We keep getting asked for a vacuum gauge by people who build process chambers: etch, coating, load locks. They change gases all day and want one reading that's right for every gas. So I'd like us to make a capacitance manometer, an absolute pressure transducer for 0 to 1000 Torr with a 0 to 10 V output. It should be within 0.25% of reading at steady room temperature, once zeroed. Figure on 10,000 a year. It's a mid-priced instrument: buyers will pay for a stable reading, but not for a showpiece.

It clamps to a KF16 port (ISO 2861), and the clamp's nut needs room, so keep the body at least 30 mm back from the sealing face. The cable side is a male DA-15 with 4-40 jack posts: +15 V on pin 7, -15 V on 6, supply common on 5, signal on 2 with its return on 12, chassis on 15. Customers can spare 50 mA from the supply. Chambers are crowded, so stay within 75 mm across and 145 mm long, and under 500 g, because it hangs on its port.

It will see nitrogen, argon, oxygen and dry chlorine, in rooms from 0 to 50 °C. Somebody will vent a chamber too hard, so 3 bar absolute mustn't hurt it. Helium leakage has to be below 1e-9 mbar l/s. People also lean on these things: allow for a brief 150 N sideways shove at the cable end and a 50 N push when the cable goes on. The user must be able to set zero from outside without getting at our calibration, and the port has to arrive clean.

**Design reasoning**

**What 0.25% means in micrometres**

A capacitance manometer reads the bow of a metal diaphragm with process gas on one side and a sealed vacuum on the other. In a gauge this size the bow is some hundredths of a millimetre. At a stroke of 0.07 mm, 0.25% is less than 0.2 µm. So nothing that a hand, a cable or a warm room does to the housing may reach the sensing gap. That requirement shapes the layout more than the pressure does.

**Layout along one axis**

Port, tube, sensor capsule, boards and plug stand in line. Putting the electronics beside the capsule loses on width: the capsule is 49 mm across, which leaves 26 mm of the allowed 75 mm before any walls, and two boards, a shield and the plug would have to share that.

The housing could sit on the capsule, but then every push on it would strain the gap's supports. Instead a collar is welded to the inlet tube on the port side of the capsule, and the shell is screwed to that. Cable forces run from plug to face plate, shell, collar and tube. Only a slack six-wire link joins the output board to the capsule's own board.

A heated sensor would drift less. The supply gives 50 mA x 30 V = 1.5 W, and the circuit is allowed about 1 W. The remaining 0.5 W, over some 0.023 m² of housing at 10 W/m²K, warms it by about 2 K. The gauge is therefore unheated and corrects temperature in the circuit.

**Diaphragm and gap**

The diaphragm is nickel alloy 625, 0.61 mm thick and free over 38 mm. As a clamped plate its edge stress at full scale is 0.75 x 0.133 x 19² / 0.61² = 97 MPa, and at 3 bar 218 MPa. The middle moves 0.063 mm by plate theory; I allow 0.07 mm for give at the rim. The gap is 0.25 mm, of which about 0.09 mm is left at 3 bar.

At 0.45 mm thick the bow would grow by up to (0.61/0.45)³ = 2.5 times, to about 0.3 mm at 3 bar even as the plate stiffens, and the diaphragm would hit the electrodes. At 0.8 mm it moves only 0.028 mm at full scale, less than half the signal.

**Two electrodes on a ceramic disc**

One electrode would be simpler. But the alloy stack that sets the gap grows more than the alumina disc does, by about 0.6 µm over 25 K (3.8 mm at 12.8 ppm/K less 3.53 mm at 7 ppm/K). A single centre electrode sees a bow of about 54 µm on average at full scale, so it would read that growth as 1.1% of range.

A centre electrode of 19.2 mm and a ring of 20 to 27.4 mm have nearly equal areas, 289 and 275 mm², so a change of gap largely cancels between them. Under pressure they differ: the centre sees about 77% of the middle's bow, the ring 37%. Both face the reference vacuum, so process gas never touches them.

**Holding the disc**

The disc's lip rests on three pads of a spacer ring, close to the diaphragm's clamped edge. A full ring would leave the disc to find its own high spots. A wave spring, 3.2 mm free and 2 mm fitted, presses with 75 N; 0.1 mm of stack error changes that by about 6 N. Shims above and below the lip trim force and gap. Contact springs meet round tracks on the disc's back, so the disc may lie at any angle to the lid.

**Gas path and reference vacuum**

Gas wets only the 316L flange and alloy 625 parts, with no elastomer inside. A baffle with eight holes stands across the 9.5 mm inlet, so particles and jets do not strike the diaphragm head on.

The reference cavity is closed by welds, brazes, glass feedthroughs and a pinched copper tube, and a getter takes up residual gas. The leak limit in the brief is too loose for this cavity: 1e-9 mbar l/s for a year into about 5 cm³ adds up to 6 mbar. So the cavity has a limit of its own, 1e-11 mbar l/s, which lets in about 0.06 mbar a year. That is 0.05 Torr, or 0.05% of a reading at 100 Torr, and the user's zero takes it out. It is measured through the pinch tube before that is closed, with helium round the capsule and in its inlet. The pinch weld comes after that, and the pump's side shows only part of it. So samples are to be pinched off full of helium and tested to the same limit in a vacuum chamber.

**Electronics and housing**

The bridge board stands on the capsule with the feedthrough pins soldered straight into it, because a wire that moved would change the capacitance. A tinned steel shield covers it. The output board hangs on the plug, 11.6 mm above the shield, and the link folds between them. Forks in the shell, with 0.25 mm of play, stop the board when a trimming tool presses on it.

Both PC-ABS shell halves come from one mould. Each has a wedge rib that its M3 screw draws into the collar's groove. An end ring snaps over both necks and holds the face plate in its rebate. The user's zero trimmer lies behind a 4 mm hole; the four calibration holes are covered by the adhesive overlay.

**Processes at 10,000 a year**

Flange, collar, cover, reference ring, spacer ring and lid are turned, with the seats that matter cut in one chucking. Diaphragm, baffle, shims, locking ring and face plate are blanked. Getter cup and shield are drawn, which asks for generous corner radii. The alumina disc is pressed, fired and ground before its film is printed. Shell, end ring and dust cap are injection moulded, with draft and even walls. Overlay and label are die cut, the inlet and pinch tubes sawn to length, the inlet tube's shoulders turned, and the contact springs coiled. The boards are etched and reflowed, and the link is crimped by machine.

Plug, jack posts, trimmers, feedthroughs, getter, screen, wave spring, studs, standoffs and screws are bought.

**Order of assembly**

Flange, collar and cover are welded to the tube, and the baffle into the cover. The diaphragm is welded between cover and reference ring. Spacer ring, gap shim, disc, preload shim, locking ring and wave spring drop in, and the finished lid is pressed down and welded. The cavity is pumped and baked, tested for leaks, the getter fired, and the tube pinched off.

Bridge board, shield and link follow. The plug is clamped to the face plate, one shell half goes on, the output board is plugged in and lowered, and the second half closes it. After calibration come overlay, end ring, label and cap.

**Check against the brief**

- Accuracy of 0.25%: missed below 100 Torr, where I estimate ±0.3%, and more toward vacuum. From 100 to 1000 Torr I estimate ±0.25%, with nothing in hand; to be tested. Span may also move 0.4% between 0 and 50 °C, which is a miss if the 0.25% has to hold in any steady room of that range. The buyer must say; if so, a closer correction of span for temperature has to be worked out for the output board. Before release the output board needs a correction for the range below 100 Torr, to be tested, and the buyer must say from what pressure the 0.25% has to hold, since near vacuum any zero error outgrows it. The correction's curve has to be worked out from the first capsules' readings, and its circuit from that; the model doesn't yet have it.
- 0 to 10 V output and the pin assignment: to be tested on the first boards.
- KF16 port, DA-15 plug and jack posts: met, with a 30 mm flange, 17.2 mm recess and 15° taper, 8 + 7 pins, and 4-40 posts 33.3 mm apart.
- Clamp room of 30 mm: met, 42 mm from sealing face to hub.
- Size: met, 67 mm over the screw bosses and 128.5 mm long with the cap on.
- Mass under 500 g: met, 440 g.
- Supply of 50 mA: about 33 mA from the 1 W allowance; to be measured.
- 3 bar: met by calculation. The diaphragm is at 218 MPa, where annealed alloy 625 yields at about 410, and clear of the disc, and the rim weld carries 0.3 x 1520 mm² = 456 N round 138 mm. Zero shift afterwards is to be tested.
- One reading for every gas: met, as the bow depends on pressure and the plate's size and stiffness, not on the kind of gas.
- Gases and 0 to 50 °C: materials chosen to suit; exposure and temperature runs to be tested.
- Leakage: to be tested on every capsule, against 1e-9 mbar l/s for the gas side and 1e-11 for the reference cavity. The cavity's pinch weld is to be tested to 1e-11 on samples.
- 150 N shove: at the end ring's front edge it puts 150 x 120 mm / 138 mm³ = about 130 MPa on the flange's neck, which 316L bears, with its yield at about 170 MPa. The plastic ribs, the collar's weld, and the customer's clamp at 18.8 N m, are to be tested.
- 50 N push on the plug: met in the face plate at about 40 MPa, against a yield of at least 160 for 5052-H32; the plastic neck is to be tested.
- Outside zero and protected calibration: met.
- Clean port: it ships under a snap-on cap; whether the cap stays on in a drop is to be tested. How the wetted parts are cleaned before that has still to be laid down.
- Mid-range cost: not costed.

Two trade-offs remain. Outward cable pull rests on four end-ring lugs with a 0.4 mm catch on 45° ramps, chosen so that the ring can be prised off for calibration; it needs a pull test. And a fouled capsule cannot be opened, only replaced.

design.py (build123d, millimetres) builds the pieces and their assembly, and ends with product, the parts list, where each made piece names the folder of its shop programs. Its other words: bodies: what moves as one, the first standing still; joins: how the copies of a body hold; joints: a tree, each at 0 in the pose drawn; after: joints that move first; holds_by: the pair that keeps a setting, or hand, or load; loose: taken away before the rest moves; order: each copy with the way it comes from, and how far; show: about six seconds of the product at work; stands: false if it is held, hung or bolted down; mounted: what a wall, door or bench holds; yearly: how many are made in a year; spec: the ratings, loads, sizes and flows of such a product; harnesses: wires and cables with their ends, holds and runs, cut to length; fills: oil, gas, sand, potting or vacuum in a vessel, not drawn.

FILE: design.py
"""Absolute capacitance manometer: 1000 Torr, 0 to 10 V, unheated, KF16 port.

Each piece is drawn along z, from the port toward the plug, with y up. Heights named _Z count from the shell's back face.
"""
from math import cos, radians, sin, tan

from build123d import *


UP = (Align.CENTER, Align.CENTER, Align.MIN)
DOWN = (Align.CENTER, Align.CENTER, Align.MAX)


def polar(radius, angle):
    return radius * cos(radians(angle)), radius * sin(radians(angle))


# Shell
SHELL_R, SHELL_L, WALL = 32.5, 70, 2.2
DRAFT, SEAM_DRAFT, BACK_EDGE = 1, 3, 1
HUB_R, HUB_H, HUB_BORE_R = 9.5, 2, 6.6
NECK_R, NECK_BORE_R, NECK_END_Z = 30.6, 28.4, 78.2  # under the end ring
SNAP_Z, SNAP_DEPTH, SNAP_CATCH, SNAP_RAMP, SNAP_LUGS, SNAP_ARC = 72.8, 0.45, 0.4, 45, 4, 10
GROOVES, GROOVE_Z, GROOVE_PITCH, GROOVE_W, GROOVE_DEPTH = 9, 36, 3.6, 1.2, 0.4
GROOVE_END = 4  # degrees short of the seam
PANEL_Z, PANEL_L, PANEL_W, PANEL_DEPTH = 45.2, 17.6, 53, 0.5
LABEL_L, LABEL_ARC, LABEL_T, LABEL_CORNER = 15, 104, 0.2, 3
SCREW_Z, BOSS_D, BOSS_BORE, BOSS_H = 7, 10, 7.6, 1
SEAT_D, SCREW_L, M3_CLEAR = 9, 10, 3.4
REVEAL = 0.3  # each half's share of the line along the seam
LAP_W, LAP_H, LAP_PLAY = 0.9, 1.2, 0.2
KEY_W, KEY_R, KEY_Z = 2, 28.7, 71
RIB_R, RIB_TIP, RIB_FLANK, RIB_GRIP = 27.6, 1, 10, 0.02  # wedges in the collar's groove
FORK_R, FORK_T, FORK_ARC, FORK_PLAY = 25.8, 1.2, 16, 0.25  # round the output board's edge
AXIS_H = SHELL_R + BOSS_H

# End ring and face
RING_R, RING_END_Z, RING_FACE_R, RING_CHAMFER = 32.8, 81, 31, 2.5
RING_BORE_R = NECK_R + 0.15
WINDOW_R, BAR_Y, BAR_W = 27.8, 18.9, 1
PRY_W, PRY_H = 3, 0.8
PLATE_Z, PLATE_D, PLATE_T, PLATE_PLAY, OVERLAY_D, OVERLAY_T = 77.1, 59, 1.21, 0.25, 57, 0.25
REBATE_R = PLATE_D / 2 + 0.1
LIP_Z = PLATE_Z + PLATE_T + OVERLAY_T
ZERO_Y, ZERO_HOLE = 15.3, 4
TRIM_HOLE, TRIMS = 3, {"span": (9, ZERO_Y), "linearity": (-10, ZERO_Y), "coarse zero": (19, 4), "zero drift": (-21, 4)}  # under the overlay

# Plug: DA-15 male to IEC 60807, jack posts 4-40 UNC
PLUG_Y, PLUG_FLANGE, PLUG_FLANGE_T, PLUG_STAND = -10.2, (39.1, 12.5), 0.8, 6.3
PLUG_W, PLUG_H, PLUG_SHROUD = 26.1, 9.2, 6
PIN_PITCH, ROW_PITCH, POST_PITCH, PLUG_TAIL_D = 2.74, 2.84, 33.3, 0.7
POST_AF, POST_H, UNC4, UNC4_PITCH = 4.75, 4.8, 2.845, 0.635
PLUG_PINS = [((k - (n - 1) / 2) * PIN_PITCH, y) for n, y in ((8, ROW_PITCH / 2), (7, -ROW_PITCH / 2)) for k in range(n)]
POSTS = [(-POST_PITCH / 2, 0), (POST_PITCH / 2, 0)]

# Boards and shield
BOARD_T, OUTPUT_D, BRIDGE_D, POST_HOLE, MOUNT_HOLE, PIN_HOLE, SEAL_PIN_HOLE, TAIL = 1.6, 54, 50, 3.2, 3.7, 1, 1.2, 3
MOUNTS = [polar(20.5, a) for a in (30, 150, 270)]
STUD_L, STUD_FLANGE_H, SLEEVE_L, SPACER_L, STANDOFF_L, STANDOFF_AF, WASHER_T = 8, 1, 3, 10, 8, 5.5, 0.5
SHIELD_BORE, SHIELD_H, SHIELD_T, SHIELD_BEND = 53, 26, 0.46, 2
TRIMMER, TRIMMER_OFFSET, TRIMMER_TURNS = (4.8, 3.5, 4.9), (1.2, 0.65), 11

# Link between the boards, pin to pin from pin 1 at +x, as net: (colour, amps)
LINK = {"CHASSIS": ("green", 0), "SIG": ("white", 0.001), "VPOS": ("red", 0.002), "VNEG": ("blue", 0.002), "LEVEL": ("yellow", 0.001), "COM": ("black", 0.002)}
LINK_WIRE, LINK_L = "AWG26 flex", 50
LINK_LOOP = [(4.5, 12), (2.5, 0), (6, -6), (9, 0)]  # as (height over the shield, y)
XH_Y, XH_PITCH, XH_HOLE = 17, 2.5, 0.95  # JST B6B-XH-A, upright on the bridge board
PH_Y, PH_PITCH, PH_HOLE = 21, 2, 0.75  # JST S6B-PH-K, flat under the output board, its mouth toward the axis
SHIELD_WINDOW, SHIELD_WINDOW_Y = (19.5, 8, 1), XH_Y + 0.3  # 0.8 or more clear round the XH plug

# The diaphragm bows 0.07 at 1000 Torr (97 MPa), and 0.16 at 3 bar (220 MPa), which leaves 0.09 of the gap.
# Sensor capsule
CAPSULE_D, FREE_D, DIAPHRAGM_T, GAP = 44, 38, 0.61, 0.25
COVER_Z, COVER_T, CHAMBER_H, WELL_D, WELL_H = 13, 6, 0.5, 19, 2.5
BAFFLE_D, BAFFLE_T, BAFFLE_SEAT, BAFFLE_SEAT_H = 22, 0.46, 22.2, 1
BAFFLE_HOLE, BAFFLE_HOLES = 2.5, [polar(8, a) for a in range(0, 360, 45)]
RELIEF_W, RELIEF_DEPTH, WELD_LIP = 1.1, 0.5, 0.8
BODY_D, BODY_BORE, LEDGE_H, CONE_FROM, CONE_TO = 49, 42, 1.2, 3, 7
CLAMP_D, CLAMP_BORE, CLAMP_T, PAD_H, PAD_W, PADS = 41.8, 35.6, 2, 0.5, 6, (0, 120, 240)
SHIM_D, SHIM_T, LOCK_T = 41.6, 0.1, 1.52
DISC_D, LIP_D, LIP_T, FILM_T = 35, 41.9, 3, 0.02
# Centre, ring and guard as (outside, inside). With their fringes, centre and ring follow the gap alike: 11 and 12 pF at rest.
ELECTRODES, GUARD_WRAP = [(19.2, 0), (27.4, 20), (DISC_D, 28.2)], 3
TRACKS = [(14, 0), (23, 16), (34, 24.4)]  # on the disc's back
VIA_HOLE, VIAS = 1, [polar(4, 270), polar(10.7, 30), polar(16, 150)]
CONTACTS = [(0, 0), polar(9.5, 90), polar(14, 210)]
WAVE_D, WAVE_BORE, WAVE_T, WAVE_H = 41.6, 35, 0.5, 2
LID_D, LID_T, LID_RIM_T, LID_BOSS_D, LID_PLAY = 47, 3.5, 2.7, 45.6, 0.05
VENT_W, VENT_H, VENT_R = 1.587, 0.5, 19.5
SPRING_D, SPRING_WIRE, SPRING_L, SPRING_FREE = 1.6, 0.2, 4, 5.4
SEAL_D, SEAL_HOLE, SEAL_H, SEAL_WALL, SEAL_GLASS_D, SEAL_GLASS_H, SEAL_PIN_D = 3.95, 4, 6.5, 0.3, 3, 2.5, 0.8
GETTER_AT, CUP_BORE, CUP_T, CUP_H, CUP_BEND, CUP_SOCKET, CUP_SOCKET_H = polar(10, 150), 7.1, 0.38, 11, 1, 7.938, 1.3
SCREEN_D, SCREEN_T = CUP_BORE + 0.04, 1.6
GETTER_D, GETTER_L, GETTER_SPRING_D, GETTER_SPRING_WIRE = 6.5, 7.7, 5, 0.5
# The pinch tube stands alone toward the rim, between two studs: the jaws come from outside, and the nearest pin is 15 behind it
PINCH_ANGLE = 330
PINCH_AT, PINCH_D, PINCH_WALL, PINCH_SOCKET, PINCH_SOCKET_H = polar(15.5, PINCH_ANGLE), 3, 0.5, 3.1, 2.5
PINCH_WELD, PINCH_WELD_T, PINCH_TAIL, PINCH_HOLE = 9.5, 0.4, 26, 4
PINCH_L = PINCH_WELD + PINCH_TAIL
EDGE = 0.4  # chamfer that clears a turned corner

# Heights above the diaphragm
LIP_FROM = LEDGE_H + CLAMP_T + PAD_H + SHIM_T
LOCK_FROM = LIP_FROM + LIP_T + SHIM_T
LID_FROM = LOCK_FROM + LOCK_T + WAVE_H
BODY_H = LID_FROM + LID_RIM_T
DISC_FROM = GAP + FILM_T
DISC_H = LIP_FROM + LIP_T - DISC_FROM

# The bridge board stands on the capsule; the output board hangs on the plug, and so on the housing
BODY_Z = COVER_Z + COVER_T + DIAPHRAGM_T
LID_Z = BODY_Z + LID_FROM
LID_TOP_Z = LID_Z + LID_T
SPRING_Z = BODY_Z + DISC_FROM + DISC_H + FILM_T
CUP_Z = LID_TOP_Z - CUP_SOCKET_H
GETTER_TOP_Z = LID_Z + SCREEN_T + GETTER_L
BRIDGE_Z = LID_TOP_Z + STUD_FLANGE_H + SLEEVE_L + SPACER_L
SHIELD_TOP_Z = BRIDGE_Z + BOARD_T + STANDOFF_L + SHIELD_T
OUTPUT_Z = PLATE_Z - PLUG_STAND - BOARD_T

# Port: KF16 flange to ISO 2861 on a tube of 1/2 inch
FLANGE_Z, FLANGE_L = -44, 12.7
KF_D, KF_RIM, KF_RECESS, KF_RECESS_H, KF_TAPER, KF_FILLET = 30, 3, 17.2, 2.5, 15, 1
TUBE_D, TUBE_BORE = 12.7, 9.5
COLLAR_STEP, COVER_STEP, STEP_PLAY = 12, 11.2, 0.05  # collar and cover seat on shoulders of the tube
TUBE_Z = FLANGE_Z + FLANGE_L
TUBE_L = COVER_Z + COVER_T - WELL_H - TUBE_Z
COLLAR_D, COLLAR_T, COLLAR_TAP, COLLAR_DRILL, COLLAR_GROOVE_R = 59, 6, 8, 10, 27.2
COLLAR_HOLE, COLLAR_HOLES = 17.5, [polar(17, a) for a in range(45, 360, 90)]
COLLAR_Z = SCREW_Z - COLLAR_T / 2
CAP_R, CAP_H, CAP_T = 16.7, 8, 1.4
CAP_GRIP, CAP_NIBS, CAP_NIB_ARC = 0.4, 3, 14

# Sections as (radius, height)
CATCH_R, RAMP = NECK_R - SNAP_CATCH, 1 / tan(radians(SNAP_RAMP))
NECK = [
    (NECK_R, SHELL_L + 0.2), (NECK_R, SNAP_Z - 2.2), (NECK_R - SNAP_DEPTH, SNAP_Z - 0.9), (NECK_R - SNAP_DEPTH, SNAP_Z - (SNAP_DEPTH - SNAP_CATCH) * RAMP),
    (NECK_R, SNAP_Z + SNAP_CATCH * RAMP), (NECK_R, NECK_END_Z - 1.2), (NECK_R - 0.3, NECK_END_Z - 0.1), (REBATE_R, NECK_END_Z)]
NECK_INSIDE = [
    (SHELL_R - WALL, SHELL_L - 2.4), (NECK_BORE_R, SHELL_L - 0.4), (NECK_BORE_R, PLATE_Z - 0.1), (PLATE_D / 2, PLATE_Z), (REBATE_R, PLATE_Z + 0.02)]
RING_INSIDE = [(RING_BORE_R + 0.05, SHELL_L + 0.2), (RING_BORE_R - 0.1, LIP_Z), (0, LIP_Z)]
RING_LUG = [(CATCH_R + 0.75, SNAP_Z - 2.4), (CATCH_R + 0.75, SNAP_Z + 0.75 * RAMP), (CATCH_R, SNAP_Z), (CATCH_R, SNAP_Z - 0.3)]
CAP_INSIDE = [(0, 0), (KF_D / 2 + 0.2, 0), (KF_D / 2 + 0.3, CAP_H - CAP_T)]
CAP_NIB = [(KF_D / 2 + 0.4, KF_RIM - 0.4), (KF_D / 2 + 0.4, KF_RIM + 3.4), (KF_D / 2 - CAP_GRIP, KF_RIM + 1), (KF_D / 2 - CAP_GRIP, KF_RIM + 0.7)]


def revolved(section, arc=360, rounds=()):
    """A section turned about z; rounds are (corner, radius)."""
    with BuildPart(mode=Mode.PRIVATE) as body:
        with BuildSketch(Plane.XZ) as sketch:
            Polygon(*section, align=None)
            for corner, radius in rounds:
                fillet(sketch.vertices().sort_by_distance(corner)[0], radius)
        revolve(axis=Axis.Z, revolution_arc=arc)
    return body.part


def flat_ring(outside, inside, thickness):
    with BuildPart(mode=Mode.PRIVATE) as ring:
        with BuildSketch():
            Circle(outside / 2)
            if inside:
                Circle(inside / 2, mode=Mode.SUBTRACT)
        extrude(amount=thickness)
    return ring.part


def cup(bore, thickness, height, bend):
    """A drawn cup with its mouth on z = 0."""
    r, top = bore / 2, height - thickness
    section = [(r, 0), (r + thickness, 0), (r + thickness, height), (0, height), (0, top), (r, top)]
    return revolved(section, rounds=[((r, top), bend), ((r + thickness, height), bend + thickness)])


def d_shape(grow=0):
    """Outline of the plug's shroud, its wide side up."""
    with BuildSketch(mode=Mode.PRIVATE) as shape:
        Trapezoid(PLUG_W + 2 * grow + 0.8, PLUG_H + 2 * grow, 80, rotation=180)
        fillet(shape.vertices(), 2.6 + grow)
    return shape.sketch


def hexagon(across_flats, height, turn=30):
    """Hexagon bar with turned ends."""
    with BuildPart(mode=Mode.PRIVATE) as bar:
        Cylinder(0.59 * across_flats, height, align=UP)
        chamfer(bar.edges().filter_by(GeomType.CIRCLE), 0.08 * across_flats)
        with BuildSketch():
            RegularPolygon(across_flats / 2, 6, major_radius=False, rotation=turn)
        extrude(amount=height, mode=Mode.INTERSECT)
    return bar.part


def rib_half_width(radius):
    return RIB_TIP / 2 + (radius - RIB_R) * tan(radians(RIB_FLANK))


def wedge(inner, outer, grow=0):
    """Section of the shell's rib and of the collar's groove, about z = 0."""
    return [(r, side * (rib_half_width(r) + grow)) for r, side in ((inner, -1), (outer, -1), (outer, 1), (inner, 1))]


def on_screw_axis(radius):
    return Plane((0, radius, SCREW_Z), x_dir=(1, 0, 0), z_dir=(0, 1, 0))


# Housing
def shell_room():
    """The room in a shell half, open at both ends."""
    with BuildPart(mode=Mode.PRIVATE) as room:
        add(revolved([(0, 0), (SHELL_R - WALL, 0), *NECK_INSIDE, (REBATE_R, 2 * SHELL_L), (0, 2 * SHELL_L)], 180))
        split(bisect_by=Plane.XY.rotated((DRAFT, 0, 0)).offset(WALL))
        fillet(room.edges().filter_by(GeomType.ELLIPSE), WALL / 3)
        Cylinder(HUB_BORE_R, SHELL_L)
    return room.part


def make_shell_half():
    """Both halves come from one mould: the tongue on +x laps into the other half's rebate."""
    inner_r = SHELL_R - WALL
    with BuildPart() as half:
        add(revolved([(0, -1), (SHELL_R, -1), (SHELL_R, SHELL_L), *NECK, (0, NECK_END_Z)], 180))
        split(bisect_by=Plane.XY.rotated((DRAFT, 0, 0)))
        fillet(half.edges().filter_by(GeomType.ELLIPSE), BACK_EDGE)
        add(revolved([(0, -HUB_H), (HUB_R - 0.5, -HUB_H + 0.4), (HUB_R, 0.5), (0, 0.5)], 180))
        for side in (1, -1):  # draft beside the seam
            split(bisect_by=Plane((side * (SHELL_R - 0.05), 0, 0), z_dir=(*polar(1, 90 - side * (90 - SEAM_DRAFT)), 0)), keep=Keep.BOTTOM)
        add(shell_room(), mode=Mode.SUBTRACT)
        # Grip grooves and label panel
        with BuildSketch(Plane.XZ.rotated((0, 0, GROOVE_END))):
            with Locations(*[(SHELL_R, GROOVE_Z + k * GROOVE_PITCH) for k in range(GROOVES)]):
                Trapezoid(GROOVE_W + 2 * GROOVE_DEPTH, 2 * GROOVE_DEPTH, 45, rotation=90)
        revolve(axis=Axis.Z, revolution_arc=180 - 2 * GROOVE_END, mode=Mode.SUBTRACT)
        with BuildPart(mode=Mode.SUBTRACT):
            floor = SHELL_R - PANEL_DEPTH
            add(revolved([(floor, PANEL_Z), (SHELL_R + 1, PANEL_Z - 0.5), (SHELL_R + 1, PANEL_Z + PANEL_L + 0.5), (floor, PANEL_Z + PANEL_L)], 180))
            Box(PANEL_W, 3 * SHELL_R, SHELL_L, align=UP, mode=Mode.INTERSECT)
        # Screw boss, its seat on the collar, and the rib that it draws into the collar's groove
        with BuildSketch(on_screw_axis(AXIS_H)):
            Circle(BOSS_D / 2)
        extrude(amount=-BOSS_H - 1, taper=-3)
        with BuildPart():
            with BuildSketch(on_screw_axis(COLLAR_D / 2 - 1)):
                Circle(SEAT_D / 2)
            extrude(amount=inner_r + 1.5 - COLLAR_D / 2, taper=-3)
            Cylinder(COLLAR_D / 2, 2 * SCREW_Z, align=UP, mode=Mode.SUBTRACT)
        with Locations((0, 0, SCREW_Z)):
            add(revolved(wedge(RIB_R, inner_r + 0.5, RIB_GRIP), 180))
        with Locations(on_screw_axis(0)):
            add(screw_hole(), mode=Mode.SUBTRACT)
        # The fork stops the output board when a trimming tool presses on it
        for z, root in ((OUTPUT_Z - FORK_PLAY - FORK_T, inner_r + 0.5), (OUTPUT_Z + BOARD_T + FORK_PLAY, NECK_BORE_R + 0.5)):
            with Locations(Pos(0, 0, z) * Rot(0, 0, 90 - FORK_ARC / 2)):
                add(revolved([(FORK_R, 0.1), (root, 0), (root, FORK_T), (FORK_R, FORK_T - 0.1)], FORK_ARC))
        # Seam: a line outside, a lap inside, and notches for the end ring's keys
        with GridLocations(2 * SHELL_R, 0, 2, 1):
            Box(1, 2 * REVEAL, NECK_END_Z, align=UP, mode=Mode.SUBTRACT)
        lap_z, lap_l = SHELL_L / 2, SHELL_L - 10
        with Locations((inner_r + LAP_W / 2, 0, lap_z)):
            Box(LAP_W, 2 * LAP_H, lap_l)
        with Locations((-inner_r, 0, lap_z)):
            Box(2 * (LAP_W + LAP_PLAY), 2 * (LAP_H + LAP_PLAY), lap_l + 4 * LAP_PLAY, mode=Mode.SUBTRACT)
        with Locations((0, 0, KEY_Z - 2 * LAP_PLAY)):
            Box(3 * SHELL_R, KEY_W + 2 * LAP_PLAY, NECK_END_Z - SHELL_L, align=UP, mode=Mode.SUBTRACT)
    return half.part


def screw_hole():
    """Drafted clearance hole with the seat of an ISO 10642 M3 head; z counts from the gauge's axis."""
    seat = SHELL_R - 3.36  # apex of the countersink
    return revolved([(0, RIB_R - 1), (M3_CLEAR / 2 + 0.1, RIB_R - 1), (M3_CLEAR / 2, seat + M3_CLEAR / 2),
                     (BOSS_BORE / 2, seat + BOSS_BORE / 2), (BOSS_BORE / 2 + 0.05, AXIS_H + 1), (0, AXIS_H + 1)])


def pry_notches():
    with BuildPart(mode=Mode.PRIVATE) as notches:
        with Locations((0, 0, RING_INSIDE[0][1])):
            Box(2 * RING_R + 4, PRY_W, 2 * PRY_H)
    return notches.part


def make_end_ring():
    """It keeps the halves shut and the face plate in their rebate; two keys keep ring and plate from turning.

    Four ramped lugs snap into the necks' groove under a palm; a blade in the notches at the seam prises it off.
    """
    shoulder, crest = (RING_R - 0.1, RING_END_Z - RING_CHAMFER), (RING_FACE_R, RING_END_Z)
    with BuildPart() as ring:
        add(revolved([(0, RING_END_Z), crest, shoulder, (RING_R + 0.05, SHELL_L + 0.2), *RING_INSIDE], rounds=[(shoulder, 0.8), (crest, 0.6)]))
        with PolarLocations(0, SNAP_LUGS, 45 - SNAP_ARC / 2):
            add(revolved(RING_LUG, SNAP_ARC))
        with BuildSketch(Plane.XY.offset(LIP_Z)) as windows:
            Circle(WINDOW_R)
            with Locations((0, BAR_Y)):
                Rectangle(3 * WINDOW_R, BAR_W + 0.3, mode=Mode.SUBTRACT)
            fillet(windows.vertices().filter_by_position(Axis.Y, BAR_Y, WINDOW_R), 0.8)
        extrude(amount=RING_END_Z - LIP_Z, taper=-3, mode=Mode.SUBTRACT)
        with BuildSketch(Plane.XY.offset(LIP_Z)):
            Rectangle(2 * RING_BORE_R + 1, KEY_W)
            Rectangle(2 * KEY_R, KEY_W, mode=Mode.SUBTRACT)
        extrude(amount=KEY_Z - LIP_Z, taper=DRAFT)
        add(pry_notches(), mode=Mode.SUBTRACT)
    return ring.part


def make_face_plate():
    """It carries the plug, and leads the cable's forces into the housing."""
    with BuildPart() as plate:
        with BuildSketch():
            Circle(PLATE_D / 2)
            with GridLocations(PLATE_D, 0, 2, 1):
                RectangleRounded(PLATE_D - 2 * (KEY_R - LAP_PLAY), KEY_W + 2 * LAP_PLAY, 0.4, mode=Mode.SUBTRACT)
            with Locations((0, ZERO_Y)):
                Circle(ZERO_HOLE / 2, mode=Mode.SUBTRACT)
            with Locations(*TRIMS.values()):
                Circle(TRIM_HOLE / 2, mode=Mode.SUBTRACT)
            with Locations((0, PLUG_Y)):
                add(d_shape(PLATE_PLAY), mode=Mode.SUBTRACT)
                with Locations(*POSTS):
                    Circle(POST_HOLE / 2, mode=Mode.SUBTRACT)
        extrude(amount=PLATE_T)
    return plate.part


def make_overlay():
    """Stuck on after calibration, it seals the works' trimmers."""
    with BuildPart() as overlay:
        with BuildSketch():
            Circle(OVERLAY_D / 2)
            with Locations((0, ZERO_Y)):
                Circle(ZERO_HOLE / 2, mode=Mode.SUBTRACT)
            with Locations((0, PLUG_Y)):
                add(d_shape(0.7), mode=Mode.SUBTRACT)
                SlotCenterToCenter(POST_PITCH, POST_AF + 1.5, mode=Mode.SUBTRACT)
        extrude(amount=OVERLAY_T)
    return overlay.part


def make_label():
    floor = SHELL_R - PANEL_DEPTH
    with BuildPart() as label:
        with BuildSketch(Plane.XZ.rotated((0, 0, 90 - LABEL_ARC / 2))):
            with Locations((floor, 0)):
                Rectangle(LABEL_T, LABEL_L, align=(Align.MIN, Align.MIN))
        revolve(axis=Axis.Z, revolution_arc=LABEL_ARC)
        fillet(label.edges().sort_by(SortBy.LENGTH)[:4], LABEL_CORNER)
    return label.part


def make_dust_cap():
    """Three nibs spring over the flange's rim; it tips off with about 30 N."""
    corner = (CAP_R - 0.2, -CAP_T)
    with BuildPart() as cap:
        add(revolved([(0, -CAP_T), corner, (CAP_R, CAP_H - CAP_T), *CAP_INSIDE[::-1]], rounds=[(corner, 1)]))
        with PolarLocations(0, CAP_NIBS):
            add(revolved(CAP_NIB, CAP_NIB_ARC))
    return cap.part


# Gas side
def make_flange():
    root = (TUBE_D / 2, KF_RIM + (KF_D - TUBE_D) / 2 * tan(radians(KF_TAPER)))
    with BuildPart() as flange:
        add(revolved([(0, 0), (KF_D / 2, 0), (KF_D / 2, KF_RIM), root, (TUBE_D / 2, FLANGE_L), (0, FLANGE_L)], rounds=[(root, KF_FILLET)]))
        Cylinder(KF_RECESS / 2, KF_RECESS_H, align=UP, mode=Mode.SUBTRACT)
        Hole(TUBE_BORE / 2)
    return flange.part


def make_inlet_tube():
    with BuildPart() as tube:
        for d, length in ((TUBE_D, COLLAR_Z - TUBE_Z), (COLLAR_STEP, COVER_Z - TUBE_Z), (COVER_STEP, TUBE_L)):
            Cylinder(d / 2, length, align=UP)
        Hole(TUBE_BORE / 2)
    return tube.part


def make_collar():
    """Welded on the tube, it carries the shell clear of the capsule; the groove in its rim keeps the shell from rocking."""
    with BuildPart() as collar:
        Cylinder(COLLAR_D / 2, COLLAR_T)
        chamfer(collar.edges().filter_by(GeomType.CIRCLE).sort_by(Axis.Z)[0], EDGE)
        add(revolved(wedge(COLLAR_GROOVE_R, SHELL_R)), mode=Mode.SUBTRACT)
        Hole((COLLAR_STEP + STEP_PLAY) / 2)
        with Locations(*COLLAR_HOLES):
            Hole(COLLAR_HOLE / 2)
        with Locations(*[Plane((0, side * COLLAR_D / 2, 0), z_dir=(0, side, 0)) for side in (1, -1)]):
            Cylinder(3 / 2, COLLAR_TAP, align=DOWN, mode=Mode.SUBTRACT)  # M3
            Cylinder(2.5 / 2, COLLAR_DRILL, align=DOWN, mode=Mode.SUBTRACT)
    return collar.part


def make_process_cover():
    with BuildPart() as cover:
        Cylinder(CAPSULE_D / 2, COVER_T, align=UP)
        with Locations((0, 0, COVER_T)):
            Cylinder(FREE_D / 2, CHAMBER_H, align=DOWN, mode=Mode.SUBTRACT)
            Cylinder(BAFFLE_SEAT / 2, BAFFLE_SEAT_H, align=DOWN, mode=Mode.SUBTRACT)
            CounterBoreHole((COVER_STEP + STEP_PLAY) / 2, WELL_D / 2, WELL_H)
        with Locations((0, 0, COVER_T - WELD_LIP - RELIEF_W)):  # leaves a thin lip to weld to the diaphragm's edge
            add(flat_ring(CAPSULE_D, CAPSULE_D - 2 * RELIEF_DEPTH, RELIEF_W), mode=Mode.SUBTRACT)
    return cover.part


def make_baffle():
    """It stands across the inlet, so that no jet, particle or probe meets the diaphragm head on."""
    with BuildPart() as baffle:
        Cylinder(BAFFLE_D / 2, BAFFLE_T, align=UP)
        with Locations(*BAFFLE_HOLES):
            Hole(BAFFLE_HOLE / 2)
    return baffle.part


def make_diaphragm():
    return flat_ring(CAPSULE_D, 0, DIAPHRAGM_T)


# Reference side
def make_reference_ring():
    with BuildPart() as ring:
        add(revolved([(0, 0), (CAPSULE_D / 2, 0), (CAPSULE_D / 2, CONE_FROM), (BODY_D / 2, CONE_TO), (BODY_D / 2, BODY_H), (0, BODY_H)]))
        with Locations((0, 0, BODY_H)):
            CounterBoreHole(FREE_D / 2, BODY_BORE / 2, BODY_H - LEDGE_H)
            Cylinder((LID_D + LID_PLAY) / 2, LID_RIM_T, align=DOWN, mode=Mode.SUBTRACT)
        with Locations((0, 0, WELD_LIP)):
            add(flat_ring(CAPSULE_D, CAPSULE_D - 2 * RELIEF_DEPTH, RELIEF_W), mode=Mode.SUBTRACT)
    return ring.part


def make_spacer_ring():
    """The disc's lip lies on its three pads; the gap vents between them."""
    with BuildPart() as ring:
        add(flat_ring(CLAMP_D, CLAMP_BORE, CLAMP_T + PAD_H))
        chamfer(ring.edges().group_by(Axis.Z)[0].sort_by(SortBy.RADIUS)[-1], EDGE)
        with BuildSketch(Plane.XY.offset(CLAMP_T)):
            Circle(CLAMP_D)
            with Locations(*[Rot(0, 0, angle) for angle in PADS]):
                Rectangle(CLAMP_D, PAD_W, align=(Align.MIN, Align.CENTER), mode=Mode.SUBTRACT)
        extrude(amount=PAD_H, mode=Mode.SUBTRACT)
    return ring.part


def make_shim():
    """Chosen by thickness: the lower one sets the gap, the upper one the spring's force."""
    return flat_ring(SHIM_D, CLAMP_BORE, SHIM_T)


def make_locking_ring():
    """A flat washer: it spreads the wave spring's force over the lip, whichever way it lies."""
    return flat_ring(SHIM_D, CLAMP_BORE, LOCK_T)


def make_ceramic(stock=0):
    """The bare disc; stock is what the fired blank has on the faces that are ground."""
    with BuildPart() as disc:
        with Locations((0, 0, DISC_H + stock)):
            Cylinder(DISC_D / 2 + stock, DISC_H + 2 * stock, align=DOWN)
            Cylinder(LIP_D / 2 + stock, LIP_T + 2 * stock, align=DOWN)
        with Locations(*VIAS):
            Cylinder(VIA_HOLE / 2, 3 * DISC_H, mode=Mode.SUBTRACT)
    return disc.part


def film(rings):
    with BuildSketch(mode=Mode.PRIVATE) as pattern:
        for outside, inside in reversed(rings):
            Circle(outside / 2)
            if inside:
                Circle(inside / 2, mode=Mode.SUBTRACT)
        with Locations(*VIAS):
            Circle(VIA_HOLE / 2, mode=Mode.SUBTRACT)
    return pattern.sketch


def make_electrode_disc():
    """The electrodes are a metal film, fired on the ground face. Coated holes join them to round tracks on the back,
    which the contact springs meet however disc and lid are turned. The film in the holes and up the side is not drawn
    """
    with BuildPart() as disc:
        add(make_ceramic())
        for z, rings in ((-FILM_T, ELECTRODES), (DISC_H, TRACKS)):
            with BuildSketch(Plane.XY.offset(z)):
                add(film(rings))
            extrude(amount=FILM_T)
    return disc.part


def make_contact_spring():
    return flat_ring(SPRING_D, SPRING_D - 2 * SPRING_WIRE, SPRING_L)


def make_lid():
    with BuildPart() as lid:
        Cylinder(LID_D / 2, LID_RIM_T, align=UP)
        chamfer(lid.edges().group_by(Axis.Z)[0], EDGE)
        Cylinder(LID_BOSS_D / 2, LID_T, align=UP)
        with Locations((0, 0, LID_T)):
            with Locations(*CONTACTS):
                Hole(SEAL_HOLE / 2)
            with Locations(GETTER_AT):
                CounterBoreHole(CUP_BORE / 2, CUP_SOCKET / 2, CUP_SOCKET_H)
            with Locations(PINCH_AT):
                CounterBoreHole(PINCH_D / 2 - PINCH_WALL, PINCH_SOCKET / 2, PINCH_SOCKET_H)
        with BuildSketch():  # vents the crevice behind the rim's weld into the cavity
            with Locations((LID_D / 2, 0)):
                SlotCenterToCenter(LID_D - 2 * VENT_R, VENT_W)
        extrude(amount=VENT_H, mode=Mode.SUBTRACT)
    return lid.part


def make_getter_cup():
    return cup(CUP_BORE, CUP_T, CUP_H, CUP_BEND)


def make_pinch_tube():
    """The pump's fitting grips its tail through the bake. Round jaws then squeeze the walls to 0.4 and weld them cold,
    and the weld is tested for leaks from the pump's side. The jaws do not cut, so the tail stays on
    """
    half_width, stages = 2.5, (0, 1, 4.5)
    with BuildPart() as tube:
        for side, end in ((-1, 0), (1, PINCH_L)):
            welded, shut, whole = (Plane.XY.offset(PINCH_WELD + side * z) for z in stages)
            for inset, half_thickness, mode in ((0, PINCH_WALL, Mode.ADD), (PINCH_WALL, 0.02, Mode.SUBTRACT)):
                with BuildSketch(whole):
                    Circle(PINCH_D / 2 - inset)
                extrude(amount=end - whole.origin.Z, mode=mode)
                with BuildSketch(whole):
                    Circle(PINCH_D / 2 - inset)
                with BuildSketch(shut):
                    Ellipse(half_width - inset, half_thickness)
                loft(mode=mode)
            for plane, half_thickness in ((shut, PINCH_WALL), (welded, PINCH_WELD_T / 2)):
                with BuildSketch(plane):
                    Ellipse(half_width, half_thickness)
            loft()
    return tube.part


# Electronics
def make_bridge_board():
    """Oscillator, diode bridge and first amplifier; the feedthroughs' pins are soldered in it."""
    with BuildPart() as board:
        Cylinder(BRIDGE_D / 2, BOARD_T, align=UP)
        with Locations(*MOUNTS):
            Hole(MOUNT_HOLE / 2)
        with Locations(*CONTACTS):
            Hole(SEAL_PIN_HOLE / 2)
        with Locations(PINCH_AT):
            Hole(PINCH_HOLE / 2)
        with Locations((0, XH_Y)), GridLocations(XH_PITCH, 0, len(LINK), 1):
            Hole(XH_HOLE / 2)
    return board.part


def make_output_board():
    """Filters, references, output stage and trimmers. Only the slack link joins it to the sensor."""
    with BuildPart() as board:
        Cylinder(OUTPUT_D / 2, BOARD_T, align=UP)
        with Locations(*[(x, PLUG_Y) for x, _ in POSTS]):
            Hole(POST_HOLE / 2)
        with Locations(*[(x, PLUG_Y + y) for x, y in PLUG_PINS]):
            Hole(PIN_HOLE / 2)
        with Locations((0, PH_Y)), GridLocations(PH_PITCH, 0, len(LINK), 1):
            Hole(PH_HOLE / 2)
    return board.part


def make_shield():
    """The link's plug stands proud in its window, so a finger seats it and the wires touch no edge."""
    with BuildPart() as shield:
        add(cup(SHIELD_BORE, SHIELD_T, SHIELD_H, SHIELD_BEND))
        with BuildSketch(Plane.XY.offset(SHIELD_H)):
            with Locations(*MOUNTS):
                Circle(MOUNT_HOLE / 2)
            with Locations(PINCH_AT):
                Circle(PINCH_HOLE / 2)
            with Locations((0, SHIELD_WINDOW_Y)):
                RectangleRounded(*SHIELD_WINDOW)
        extrude(amount=-2 * SHIELD_T, mode=Mode.SUBTRACT)
    return shield.part


# Bought parts
def make_wave_spring():
    """Three waves, drawn at its working height; free it is 3.2 high."""
    rise = (WAVE_H - WAVE_T) / 2
    edges = [Edge.make_spline([(*polar(d / 2, a), rise - rise * cos(radians(3 * a))) for a in range(0, 360, 10)], periodic=True) for d in (WAVE_BORE, WAVE_D)]
    with BuildPart() as spring:
        extrude(Face.make_surface_from_curves(*edges), amount=WAVE_T, dir=(0, 0, 1))
    return spring.part


def make_getter():
    return flat_ring(GETTER_D, 0, GETTER_L)


def make_getter_screen():
    """A porous disc, pressed into the lid: gas passes it, the pellet's dust does not."""
    return flat_ring(SCREEN_D, 0, SCREEN_T)


def make_getter_spring():
    """It holds the pellet on the screen with 3.4 N."""
    return flat_ring(GETTER_SPRING_D, GETTER_SPRING_D - 2 * GETTER_SPRING_WIRE, CUP_Z + CUP_H - CUP_T - GETTER_TOP_Z)


def make_washer():
    return flat_ring(7, 3.2, WASHER_T)


def make_seal_sleeve():
    """Its flange is welded on the lid at z = 0. The thin tube above keeps the weld's heat and the lid's growth from the glass."""
    with BuildPart() as sleeve:
        Cylinder(SEAL_D / 2, 1, align=DOWN)
        Cylinder(SEAL_D / 2 + 0.8, 0.6, align=UP)
        Cylinder(SEAL_GLASS_D / 2 + SEAL_WALL, SEAL_H, align=UP)
        Hole(SEAL_GLASS_D / 2)
    return sleeve.part


def make_seal_glass():
    return flat_ring(SEAL_GLASS_D, SEAL_PIN_D, SEAL_GLASS_H)


def make_seal_pin():
    """The spring is pushed on its nose, up to the collar at z = 0, and hangs there while the lid goes on."""
    with BuildPart() as pin:
        Cylinder(SEAL_PIN_D / 2, BRIDGE_Z + TAIL - SPRING_Z - SPRING_L, align=UP)
        Cylinder(SPRING_D / 2 + 0.1, 0.4, align=UP)
        Cylinder(SPRING_D / 2 - SPRING_WIRE + 0.02, 0.8, align=DOWN)
    return pin.part


def make_stud():
    with BuildPart() as stud:
        Cylinder(4.5 / 2, STUD_FLANGE_H, align=UP)
        Cylinder(3 / 2, STUD_L, align=UP)
    return stud.part


def make_stud_sleeve():
    """It covers the stud's plain shank, and seats the spacer on full thread."""
    return flat_ring(6, 3.2, SLEEVE_L)


def make_spacer():
    with BuildPart() as spacer:
        add(hexagon(STANDOFF_AF, SPACER_L))
        Hole(3 / 2)
    return spacer.part


def make_standoff():
    with BuildPart() as standoff:
        add(hexagon(STANDOFF_AF, STANDOFF_L))
        Cylinder(3 / 2, 6, align=DOWN)
        with Locations((0, 0, STANDOFF_L)):
            Hole(3 / 2, 6)
    return standoff.part


def make_board_screw():
    with BuildPart() as screw:
        Cylinder(5.6 / 2, 2.4, align=UP)
        fillet(screw.edges().group_by(Axis.Z)[-1], 1.3)
        Cylinder(3 / 2, 6, align=DOWN)
        with Locations((0, 0, 2.4)), PolarLocations(0, 2, angular_range=180):
            Box(2.8, 0.6, 1.4, align=DOWN, mode=Mode.SUBTRACT)
    return screw.part


def make_shell_screw():
    with BuildPart() as screw:
        Cone(3 / 2, 6.72 / 2, 1.86, align=DOWN)
        Cylinder(3 / 2, SCREW_L, align=DOWN)
        with BuildSketch():
            RegularPolygon(1, 6, major_radius=False)
        extrude(amount=-1.2, mode=Mode.SUBTRACT)
    return screw.part


def make_jack_post():
    with BuildPart() as post:
        add(hexagon(POST_AF, POST_H, 0))
        Cylinder(UNC4 / 2, 4.8, align=DOWN)
        with Locations((0, 0, POST_H)):
            CounterSinkHole(UNC4 / 2, UNC4 / 2 + 0.2, 4, 90)
    return post.part


def make_plug_shell():
    """Flange with its front on z = 0, dimpled shroud, and two threaded pillars that are soldered in the board."""
    with BuildPart() as shell:
        with BuildSketch():
            RectangleRounded(*PLUG_FLANGE, 1)
        extrude(amount=-PLUG_FLANGE_T)
        extrude(d_shape(), amount=PLUG_SHROUD)
        extrude(d_shape(-0.4), amount=PLUG_SHROUD, both=True, mode=Mode.SUBTRACT)
        with Locations((0, 0, PLUG_SHROUD / 2)), GridLocations(4, PLUG_H + 1.1, 5, 2):
            Sphere(0.8, mode=Mode.SUBTRACT)
        with Locations(*POSTS):
            Cylinder(2.5, PLUG_STAND, align=DOWN)
            Cylinder(POST_HOLE / 2 - 0.05, PLUG_STAND + TAIL, align=DOWN)
            Hole(UNC4 / 2, 5.5)
    return shell.part


def make_plug_pins():
    with BuildPart() as pins:
        with Locations(*PLUG_PINS):
            Cylinder(0.5, PLUG_SHROUD - 0.8, align=UP)
            Cylinder(PLUG_TAIL_D / 2, PLUG_STAND + TAIL, align=DOWN)
        fillet(pins.edges().group_by(Axis.Z)[-1], 0.4)
    return pins.part


def make_plug_insert():
    with BuildPart() as insert:
        extrude(d_shape(-0.4), amount=-PLUG_STAND)
        with Locations(*PLUG_PINS):
            Hole(PLUG_TAIL_D / 2)
    return insert.part


def make_trimmer_body():
    """Its three solder tabs are not drawn"""
    with BuildPart() as body:
        with Locations(TRIMMER_OFFSET):
            Box(*TRIMMER, align=UP)
        with Locations((0, 0, TRIMMER[2])):
            Hole(0.8, 2)
    return body.part


def make_trimmer_screw():
    with BuildPart() as screw:
        Cylinder(0.75, 2.8, align=UP)
        with Locations((0, 0, 2.8)):
            Box(2, 0.5, 0.5, align=DOWN, mode=Mode.SUBTRACT)
    return screw.part


POSE = Location((0, 0, AXIS_H), (90, 0, 0))
SIDES = [Rot(0, 0, 0), Rot(0, 0, 180)]


def at(z, x=0, y=0):
    return POSE * Location((x, y, z))


def point(z, x=0, y=0):
    return list(at(z, x, y).position)

if __name__ == "__main__":
    half, shell_screw, shim, washer = make_shell_half(), make_shell_screw(), make_shim(), make_washer()
    spring, sleeve, glass, seal_pin = make_contact_spring(), make_seal_sleeve(), make_seal_glass(), make_seal_pin()
    stud, stud_sleeve, spacer, standoff = make_stud(), make_stud_sleeve(), make_spacer(), make_standoff()
    board_screw, post = make_board_screw(), make_jack_post()
    assembly = Compound(children=[
        at(FLANGE_Z) * make_flange(),  # Flange-1
        at(TUBE_Z) * make_inlet_tube(),  # Inlet tube-1
        at(SCREW_Z) * make_collar(),  # Collar-1
        at(COVER_Z) * make_process_cover(),  # Process cover-1
        at(COVER_Z + COVER_T - BAFFLE_SEAT_H) * make_baffle(),  # Baffle-1
        at(COVER_Z + COVER_T) * make_diaphragm(),  # Diaphragm-1
        at(BODY_Z) * make_reference_ring(),  # Reference ring-1
        at(BODY_Z + LEDGE_H) * make_spacer_ring(),  # Spacer ring-1
        at(BODY_Z + LIP_FROM - SHIM_T) * shim,  # Gap shim-1
        at(BODY_Z + DISC_FROM) * make_electrode_disc(),  # Electrode disc-1
        at(BODY_Z + LIP_FROM + LIP_T) * shim,  # Preload shim-1
        at(BODY_Z + LOCK_FROM) * make_locking_ring(),  # Locking ring-1
        at(BODY_Z + LOCK_FROM + LOCK_T) * make_wave_spring(),  # Wave spring-1
        *[at(SPRING_Z, x, y) * spring for x, y in CONTACTS],  # Contact spring
        at(LID_Z) * make_lid(),  # Lid-1
        *[at(LID_TOP_Z, x, y) * sleeve for x, y in CONTACTS],  # Feedthrough sleeve
        *[at(LID_TOP_Z + SEAL_H - SEAL_GLASS_H, x, y) * glass for x, y in CONTACTS],  # Feedthrough glass
        *[at(SPRING_Z + SPRING_L, x, y) * seal_pin for x, y in CONTACTS],  # Feedthrough pin
        at(CUP_Z, *GETTER_AT) * make_getter_cup(),  # Getter cup-1
        at(GETTER_TOP_Z, *GETTER_AT) * make_getter_spring(),  # Getter spring-1
        at(LID_Z + SCREEN_T, *GETTER_AT) * make_getter(),  # Getter-1
        at(LID_Z, *GETTER_AT) * make_getter_screen(),  # Getter screen-1
        at(LID_TOP_Z - PINCH_SOCKET_H, *PINCH_AT) * Rot(0, 0, PINCH_ANGLE) * make_pinch_tube(),  # Pinch tube-1
        *[at(LID_TOP_Z, x, y) * stud for x, y in MOUNTS],  # Stud
        *[at(LID_TOP_Z + STUD_FLANGE_H, x, y) * stud_sleeve for x, y in MOUNTS],  # Stud sleeve
        *[at(BRIDGE_Z - SPACER_L, x, y) * spacer for x, y in MOUNTS],  # Spacer
        at(BRIDGE_Z) * make_bridge_board(),  # Bridge board-1
        *[at(BRIDGE_Z + BOARD_T, x, y) * standoff for x, y in MOUNTS],  # Standoff
        at(SHIELD_TOP_Z - SHIELD_H) * make_shield(),  # Shield-1
        *[at(SHIELD_TOP_Z, x, y) * washer for x, y in MOUNTS],  # Washer
        *[at(SHIELD_TOP_Z + WASHER_T, x, y) * board_screw for x, y in MOUNTS],  # Board screw
        at(OUTPUT_Z) * make_output_board(),  # Output board-1
        at(OUTPUT_Z + BOARD_T, 0, ZERO_Y) * make_trimmer_body(),  # Zero trimmer-1
        at(OUTPUT_Z + BOARD_T + TRIMMER[2] - 2, 0, ZERO_Y) * make_trimmer_screw(),  # Zero screw-1
        at(PLATE_Z, 0, PLUG_Y) * make_plug_shell(),  # Plug shell-1
        at(PLATE_Z, 0, PLUG_Y) * make_plug_insert(),  # Plug insert-1
        at(PLATE_Z, 0, PLUG_Y) * make_plug_pins(),  # Plug pins-1
        at(PLATE_Z) * make_face_plate(),  # Face plate-1
        at(PLATE_Z + PLATE_T) * make_overlay(),  # Overlay-1
        *[at(PLATE_Z + PLATE_T, x, PLUG_Y) * post for x, _ in POSTS],  # Jack post
        *[POSE * side * half for side in SIDES],  # Shell half
        *[POSE * side * on_screw_axis(SHELL_R).location * shell_screw for side in SIDES],  # Shell screw
        POSE * make_end_ring(),  # End ring-1
        at(PANEL_Z + 0.5) * make_label(),  # Label-1
        at(FLANGE_Z) * make_dust_cap(),  # Dust cap-1
    ])


def made(folder, material, finish, **more):
    return {"folder": folder, "material": material, "finish": finish, **more}


def bought(name, material, finish, **more):
    return {"bought": name, "material": material, "finish": finish, **more}


def thread(male, start, end, d=3, pitch=0.5):
    return {"male": male, "d": d, "pitch": pitch, "from": [0, 0, start], "to": [0, 0, end]}


def copies(name, first=1, last=3):
    return [f"{name}-{k}" for k in range(first, last + 1)]


def put(way, travel, *names):
    return {"put": list(names), "from": way, "travel": travel}


FRONT, BACK, ABOVE, BELOW = [0, -1, 0], [0, 1, 0], [0, 0, 1], [0, 0, -1]
ALLOY, KOVAR = "nickel alloy 625", "nickel alloy Kovar"
FEEDTHROUGH = "glass-to-metal feedthrough 4 mm with weld sleeve, one pin, 500 V"
PLUG = "D-sub plug DA-15, straight, for board, 4-40 inserts"
POT = "trimmer potentiometer 4 mm, 11 turns, worm drive, 50k 0.25 W"
WETTED = ["Flange-1", "Inlet tube-1", "Process cover-1", "Baffle-1", "Diaphragm-1"]

product = {
    "name": "Capacitance manometer, 1000 Torr",
    "yearly": 10000,
    "pieces": {
        "Flange": made("flange", "stainless steel 316L", "stainless"),
        "Inlet tube": made("inlet_tube", ALLOY, "stainless"),
        "Collar": made("collar", "stainless steel 304L", "stainless"),
        "Process cover": made("process_cover", ALLOY, "stainless"),
        "Baffle": made("baffle", ALLOY, "stainless"),
        "Diaphragm": made("diaphragm", ALLOY, "stainless"),
        "Reference ring": made("reference_ring", ALLOY, "stainless"),
        "Spacer ring": made("spacer_ring", ALLOY, "stainless"),
        "Locking ring": made("locking_ring", "stainless steel 304L", "stainless"),
        "Gap shim": made("shim", ALLOY, "stainless"),
        "Preload shim": made("shim", ALLOY, "stainless"),
        "Electrode disc": made("electrode_disc", "ceramic Al2O3", "white ceramic"),
        "Contact spring": made("contact_spring", "stainless steel 304", "stainless"),
        "Lid": made("lid", ALLOY, "stainless"),
        "Getter cup": made("getter_cup", "stainless steel 304L", "stainless"),
        "Pinch tube": made("pinch_tube", "copper OFHC", "copper", set=True),
        "Bridge board": made("bridge_board", "FR4", "green plastic"),
        "Output board": made("output_board", "FR4", "green plastic"),
        "Shield": made("shield", "steel DC01", "tin"),
        "Face plate": made("face_plate", "aluminium 5052-H32", "aluminium"),
        "Overlay": made("overlay", "polyester film", "#c4c5c4 plastic"),
        "Label": made("label", "polyester film", "#f2f0e6 plastic"),
        "Shell half": made("shell_half", "PC-ABS", "#d4d1c8 plastic"),
        "End ring": made("end_ring", "ABS", "#5a1f25 plastic"),
        "Dust cap": made("dust_cap", "LDPE", "#d81c14 plastic", flexible=True),
        "Wave spring": bought("wave spring 41.6 x 35 x 0.5, 75 N", "nickel alloy X-750", "stainless", grams=1.6, flexible=True),
        "Getter": bought("non-evaporable getter pellet 6.5 x 7.7", "sintered zirconium alloy", "titanium", grams=1.3),
        "Getter screen": bought("porous sintered filter disc 7.14 x 1.6, 10 micron", "stainless steel 316L", "stainless", grams=0.33),
        "Getter spring": bought("compression spring 5 x 0.5, 5 long, 2.3 N/mm", "nickel alloy X-750", "stainless", grams=0.11),
        "Feedthrough sleeve": bought(FEEDTHROUGH, KOVAR, "nickel"),
        "Feedthrough glass": bought(FEEDTHROUGH, "glass", "#3f7d5c plastic"),
        "Feedthrough pin": bought(FEEDTHROUGH, KOVAR, "gold"),
        "Stud": bought("weld stud M3 x 8, ISO 13918 PT, stainless A2", "stainless steel 304", "stainless", threads=[thread(True, 2, STUD_L)]),
        "Stud sleeve": bought("aluminium round spacer M3 x 3, plain, outside 6", "aluminium", "aluminium"),
        "Spacer": bought("hexagon standoff M3 x 10, female-female, 5.5 across flats, brass", "brass", "brass", threads=[thread(False, 0, SPACER_L)]),
        "Standoff": bought("male-female hexagon standoff M3 x 8 + 6, 5.5 across flats, brass", "brass", "brass", threads=[thread(True, -0.75, -6), thread(False, STANDOFF_L, STANDOFF_L - 6)]),
        "Washer": {"bought": "ISO7089 M3"},
        # The shell screws are tightened to 0.2 N m. Standoffs and screws carry a dry locking patch that is not drawn
        "Board screw": {"bought": "ISO7045 M3x6"},
        "Shell screw": {"bought": "ISO10642 M3x10", "finish": "blackened steel"},
        "Jack post": bought("D-sub jack post 4-40 UNC, 4.8 + 4.8", "steel", "zinc steel", threads=[thread(True, 0, -4.8, UNC4, UNC4_PITCH), thread(False, POST_H, POST_H - 4, UNC4, UNC4_PITCH)]),
        "Plug shell": bought(PLUG, "steel", "nickel", threads=[{"male": False, "d": UNC4, "pitch": UNC4_PITCH, "from": [x, 0, 0], "to": [x, 0, -5.5]} for x, _ in POSTS]),
        "Plug insert": bought(PLUG, "PBT-GF30", "black plastic"),
        "Plug pins": bought(PLUG, "brass", "gold"),
        "Zero trimmer": bought(POT, "PBT-GF30", "#22355f plastic"),
        "Zero screw": bought(POT, "brass", "brass"),
    },
    "bodies": {"gauge": [], "zero screw": ["Zero screw-1"], "cap": ["Dust cap-1"]},
    "joins": [
        # Laser, orbital and stud welds, without filler. Cover, diaphragm and ring share one seam, listed as two
        ["Flange-1", "Inlet tube-1", "weld"], ["Collar-1", "Inlet tube-1", "weld"], ["Inlet tube-1", "Process cover-1", "weld"],
        ["Baffle-1", "Process cover-1", "weld"], ["Diaphragm-1", "Process cover-1", "weld"], ["Diaphragm-1", "Reference ring-1", "weld"], ["Lid-1", "Reference ring-1", "weld"],
        *[[name, "Lid-1", "weld"] for name in (*copies("Stud"), *copies("Feedthrough sleeve"))],
        # Vacuum furnace
        ["Getter cup-1", "Lid-1", "braze"], ["Pinch tube-1", "Lid-1", "braze"],
        # Cold joins, boards and films
        ["Getter screen-1", "Lid-1", "press"], *[[spring, pin, "press"] for spring, pin in zip(copies("Contact spring"), copies("Feedthrough pin"))],
        *[[name, "Bridge board-1", "solder"] for name in copies("Feedthrough pin")],
        *[[name, "Output board-1", "solder"] for name in ("Plug shell-1", "Plug pins-1", "Zero trimmer-1")],
        ["Overlay-1", "Face plate-1", "glue"], ["Label-1", "Shell half-1", "glue"],
        *[["End ring-1", name, "snap"] for name in copies("Shell half", last=2)],
    ],
    "joints": [
        {"name": "zero", "type": "hinge", "on": "gauge", "moves": "zero screw", "at": point(PLATE_Z, 0, ZERO_Y), "axis": FRONT,
         "range": [-180 * TRIMMER_TURNS, 180 * TRIMMER_TURNS], "holds_by": ["Zero trimmer-1", "Zero screw-1"]},
        {"name": "uncap", "type": "slide", "on": "gauge", "moves": "cap", "at": point(FLANGE_Z), "axis": BACK, "range": [0, 25], "loose": True},
    ],
    # The link is plugged through the shield, then on the output board while that is held over the open shell.
    # It folds into one free loop between the two, short of the D-sub's tails, which keeps the housing's forces from the capsule.
    "harnesses": [{
        "name": "Link", "after": "Board screw-3",
        "ends": {"bridge": {"board": "Bridge board-1", "ref": "J1"}, "output": {"board": "Output board-1", "ref": "J2"}},
        "runs": [["bridge", LINK_L, *[point(SHIELD_TOP_Z + height, 0, y) for height, y in LINK_LOOP], "output"]],
        "wires": [[net, f"bridge.{pin}", f"output.{pin}", f"{LINK_WIRE} {colour}", amps] for pin, (net, (colour, amps)) in enumerate(LINK.items(), 1)],
    }],
    "order": [
        {"put": ["Inlet tube-1"]},
        put(BACK, 10, "Flange-1"),
        *[put(FRONT, 20, name) for name in (
            "Collar-1", "Process cover-1", "Baffle-1", "Diaphragm-1", "Reference ring-1",
            "Spacer ring-1", "Gap shim-1", "Electrode disc-1", "Preload shim-1", "Locking ring-1", "Wave spring-1")],
        {"group": "lid", "steps": [
            {"put": ["Lid-1"]}, put(FRONT, 12, "Getter cup-1", "Pinch tube-1"), put(FRONT, 10, *copies("Stud")),
            *[put(FRONT, 15, f"Feedthrough sleeve-{k}", f"Feedthrough glass-{k}", f"Feedthrough pin-{k}") for k in (1, 2, 3)],
            put(BACK, 15, "Getter spring-1"), put(BACK, 15, "Getter-1"), put(BACK, 5, "Getter screen-1"), put(BACK, 5, *copies("Contact spring"))]},
        put(FRONT, 15, "@lid"),  # then pumped, baked, the getter fired and the tube pinched; these are no steps here
        put(FRONT, 15, *copies("Stud sleeve")), put(FRONT, 15, *copies("Spacer")),
        put(FRONT, 25, "Bridge board-1"), put(FRONT, 15, *copies("Standoff")), put(FRONT, 30, "Shield-1"),
        put(FRONT, 5, *copies("Washer")), put(FRONT, 15, *copies("Board screw")),
        {"group": "output", "steps": [
            {"put": ["Output board-1"]}, put(FRONT, 10, "Zero trimmer-1", "Zero screw-1"), put(FRONT, 10, "Plug shell-1", "Plug insert-1", "Plug pins-1"),
            put(FRONT, 15, "Face plate-1"), put(FRONT, 15, *copies("Jack post", last=2))]},
        put(BELOW, 35, "Shell half-2"), put(BELOW, 15, "Shell screw-2"), put(ABOVE, 35, "@output"),
        put(ABOVE, 35, "Shell half-1"), put(ABOVE, 15, "Shell screw-1"),
        put(FRONT, 15, "Overlay-1"), put(FRONT, 15, "End ring-1"), put(ABOVE, 15, "Label-1"), put(BACK, 12, "Dust cap-1"),
    ],
    "show": [{"move": {"uncap": 25}, "seconds": 1.5}, {"move": {"zero": 720}, "seconds": 2}, {"move": {"zero": 0}, "seconds": 1}, {"move": {"uncap": 0}, "seconds": 1.5}],
    "fills": [{"in": "Reference ring-1", "of": "vacuum", "litres": 0.004}],
    "stands": False,
    "mounted": ["Flange-1"],  # in use it hangs on its flange, with the cap off
    "spec": {
        "mates": [["Flange-1", "KF16 flange", point(FLANGE_Z), BACK], ["Plug shell-1", "D-sub DA-15 plug", point(PLATE_Z, 0, PLUG_Y), FRONT]],
        "vacuum": WETTED + ["Reference ring-1", "Lid-1"], "wetted": WETTED, "meets": ["N2", "Ar", "O2", "dry Cl2"],
        "mbar": 0.001, "bar": 3, "range_c": [0, 50], "volts": 15, "watts": 1, "grams": 440,
        "size": [2 * RING_R, PLATE_Z + PLUG_SHROUD - FLANGE_Z + CAP_T, 2 * AXIS_H],
        # The full bore leads to the baffle, and its holes on to the diaphragm. The passage ends blind there, so "out" is that chamber
        "flows": [{"of": "nitrogen", "bar": 1.3, "in": point(FLANGE_Z + 4), "out": point(TUBE_Z + TUBE_L), "bore": TUBE_BORE},
                  {"of": "nitrogen", "bar": 1.3, "in": point(FLANGE_Z + 4), "out": point(COVER_Z + COVER_T - CHAMBER_H / 2)}],
        "loads": [{"in": "Process cover-1", "bar": 3}, {"on": "Plug shell-1", "newtons": 50, "way": BACK},
                  {"on": "End ring-1", "newtons": 150, "way": BELOW, "at": point(SNAP_Z, 0, RING_R)}],  # a hand's brief push
    },
}
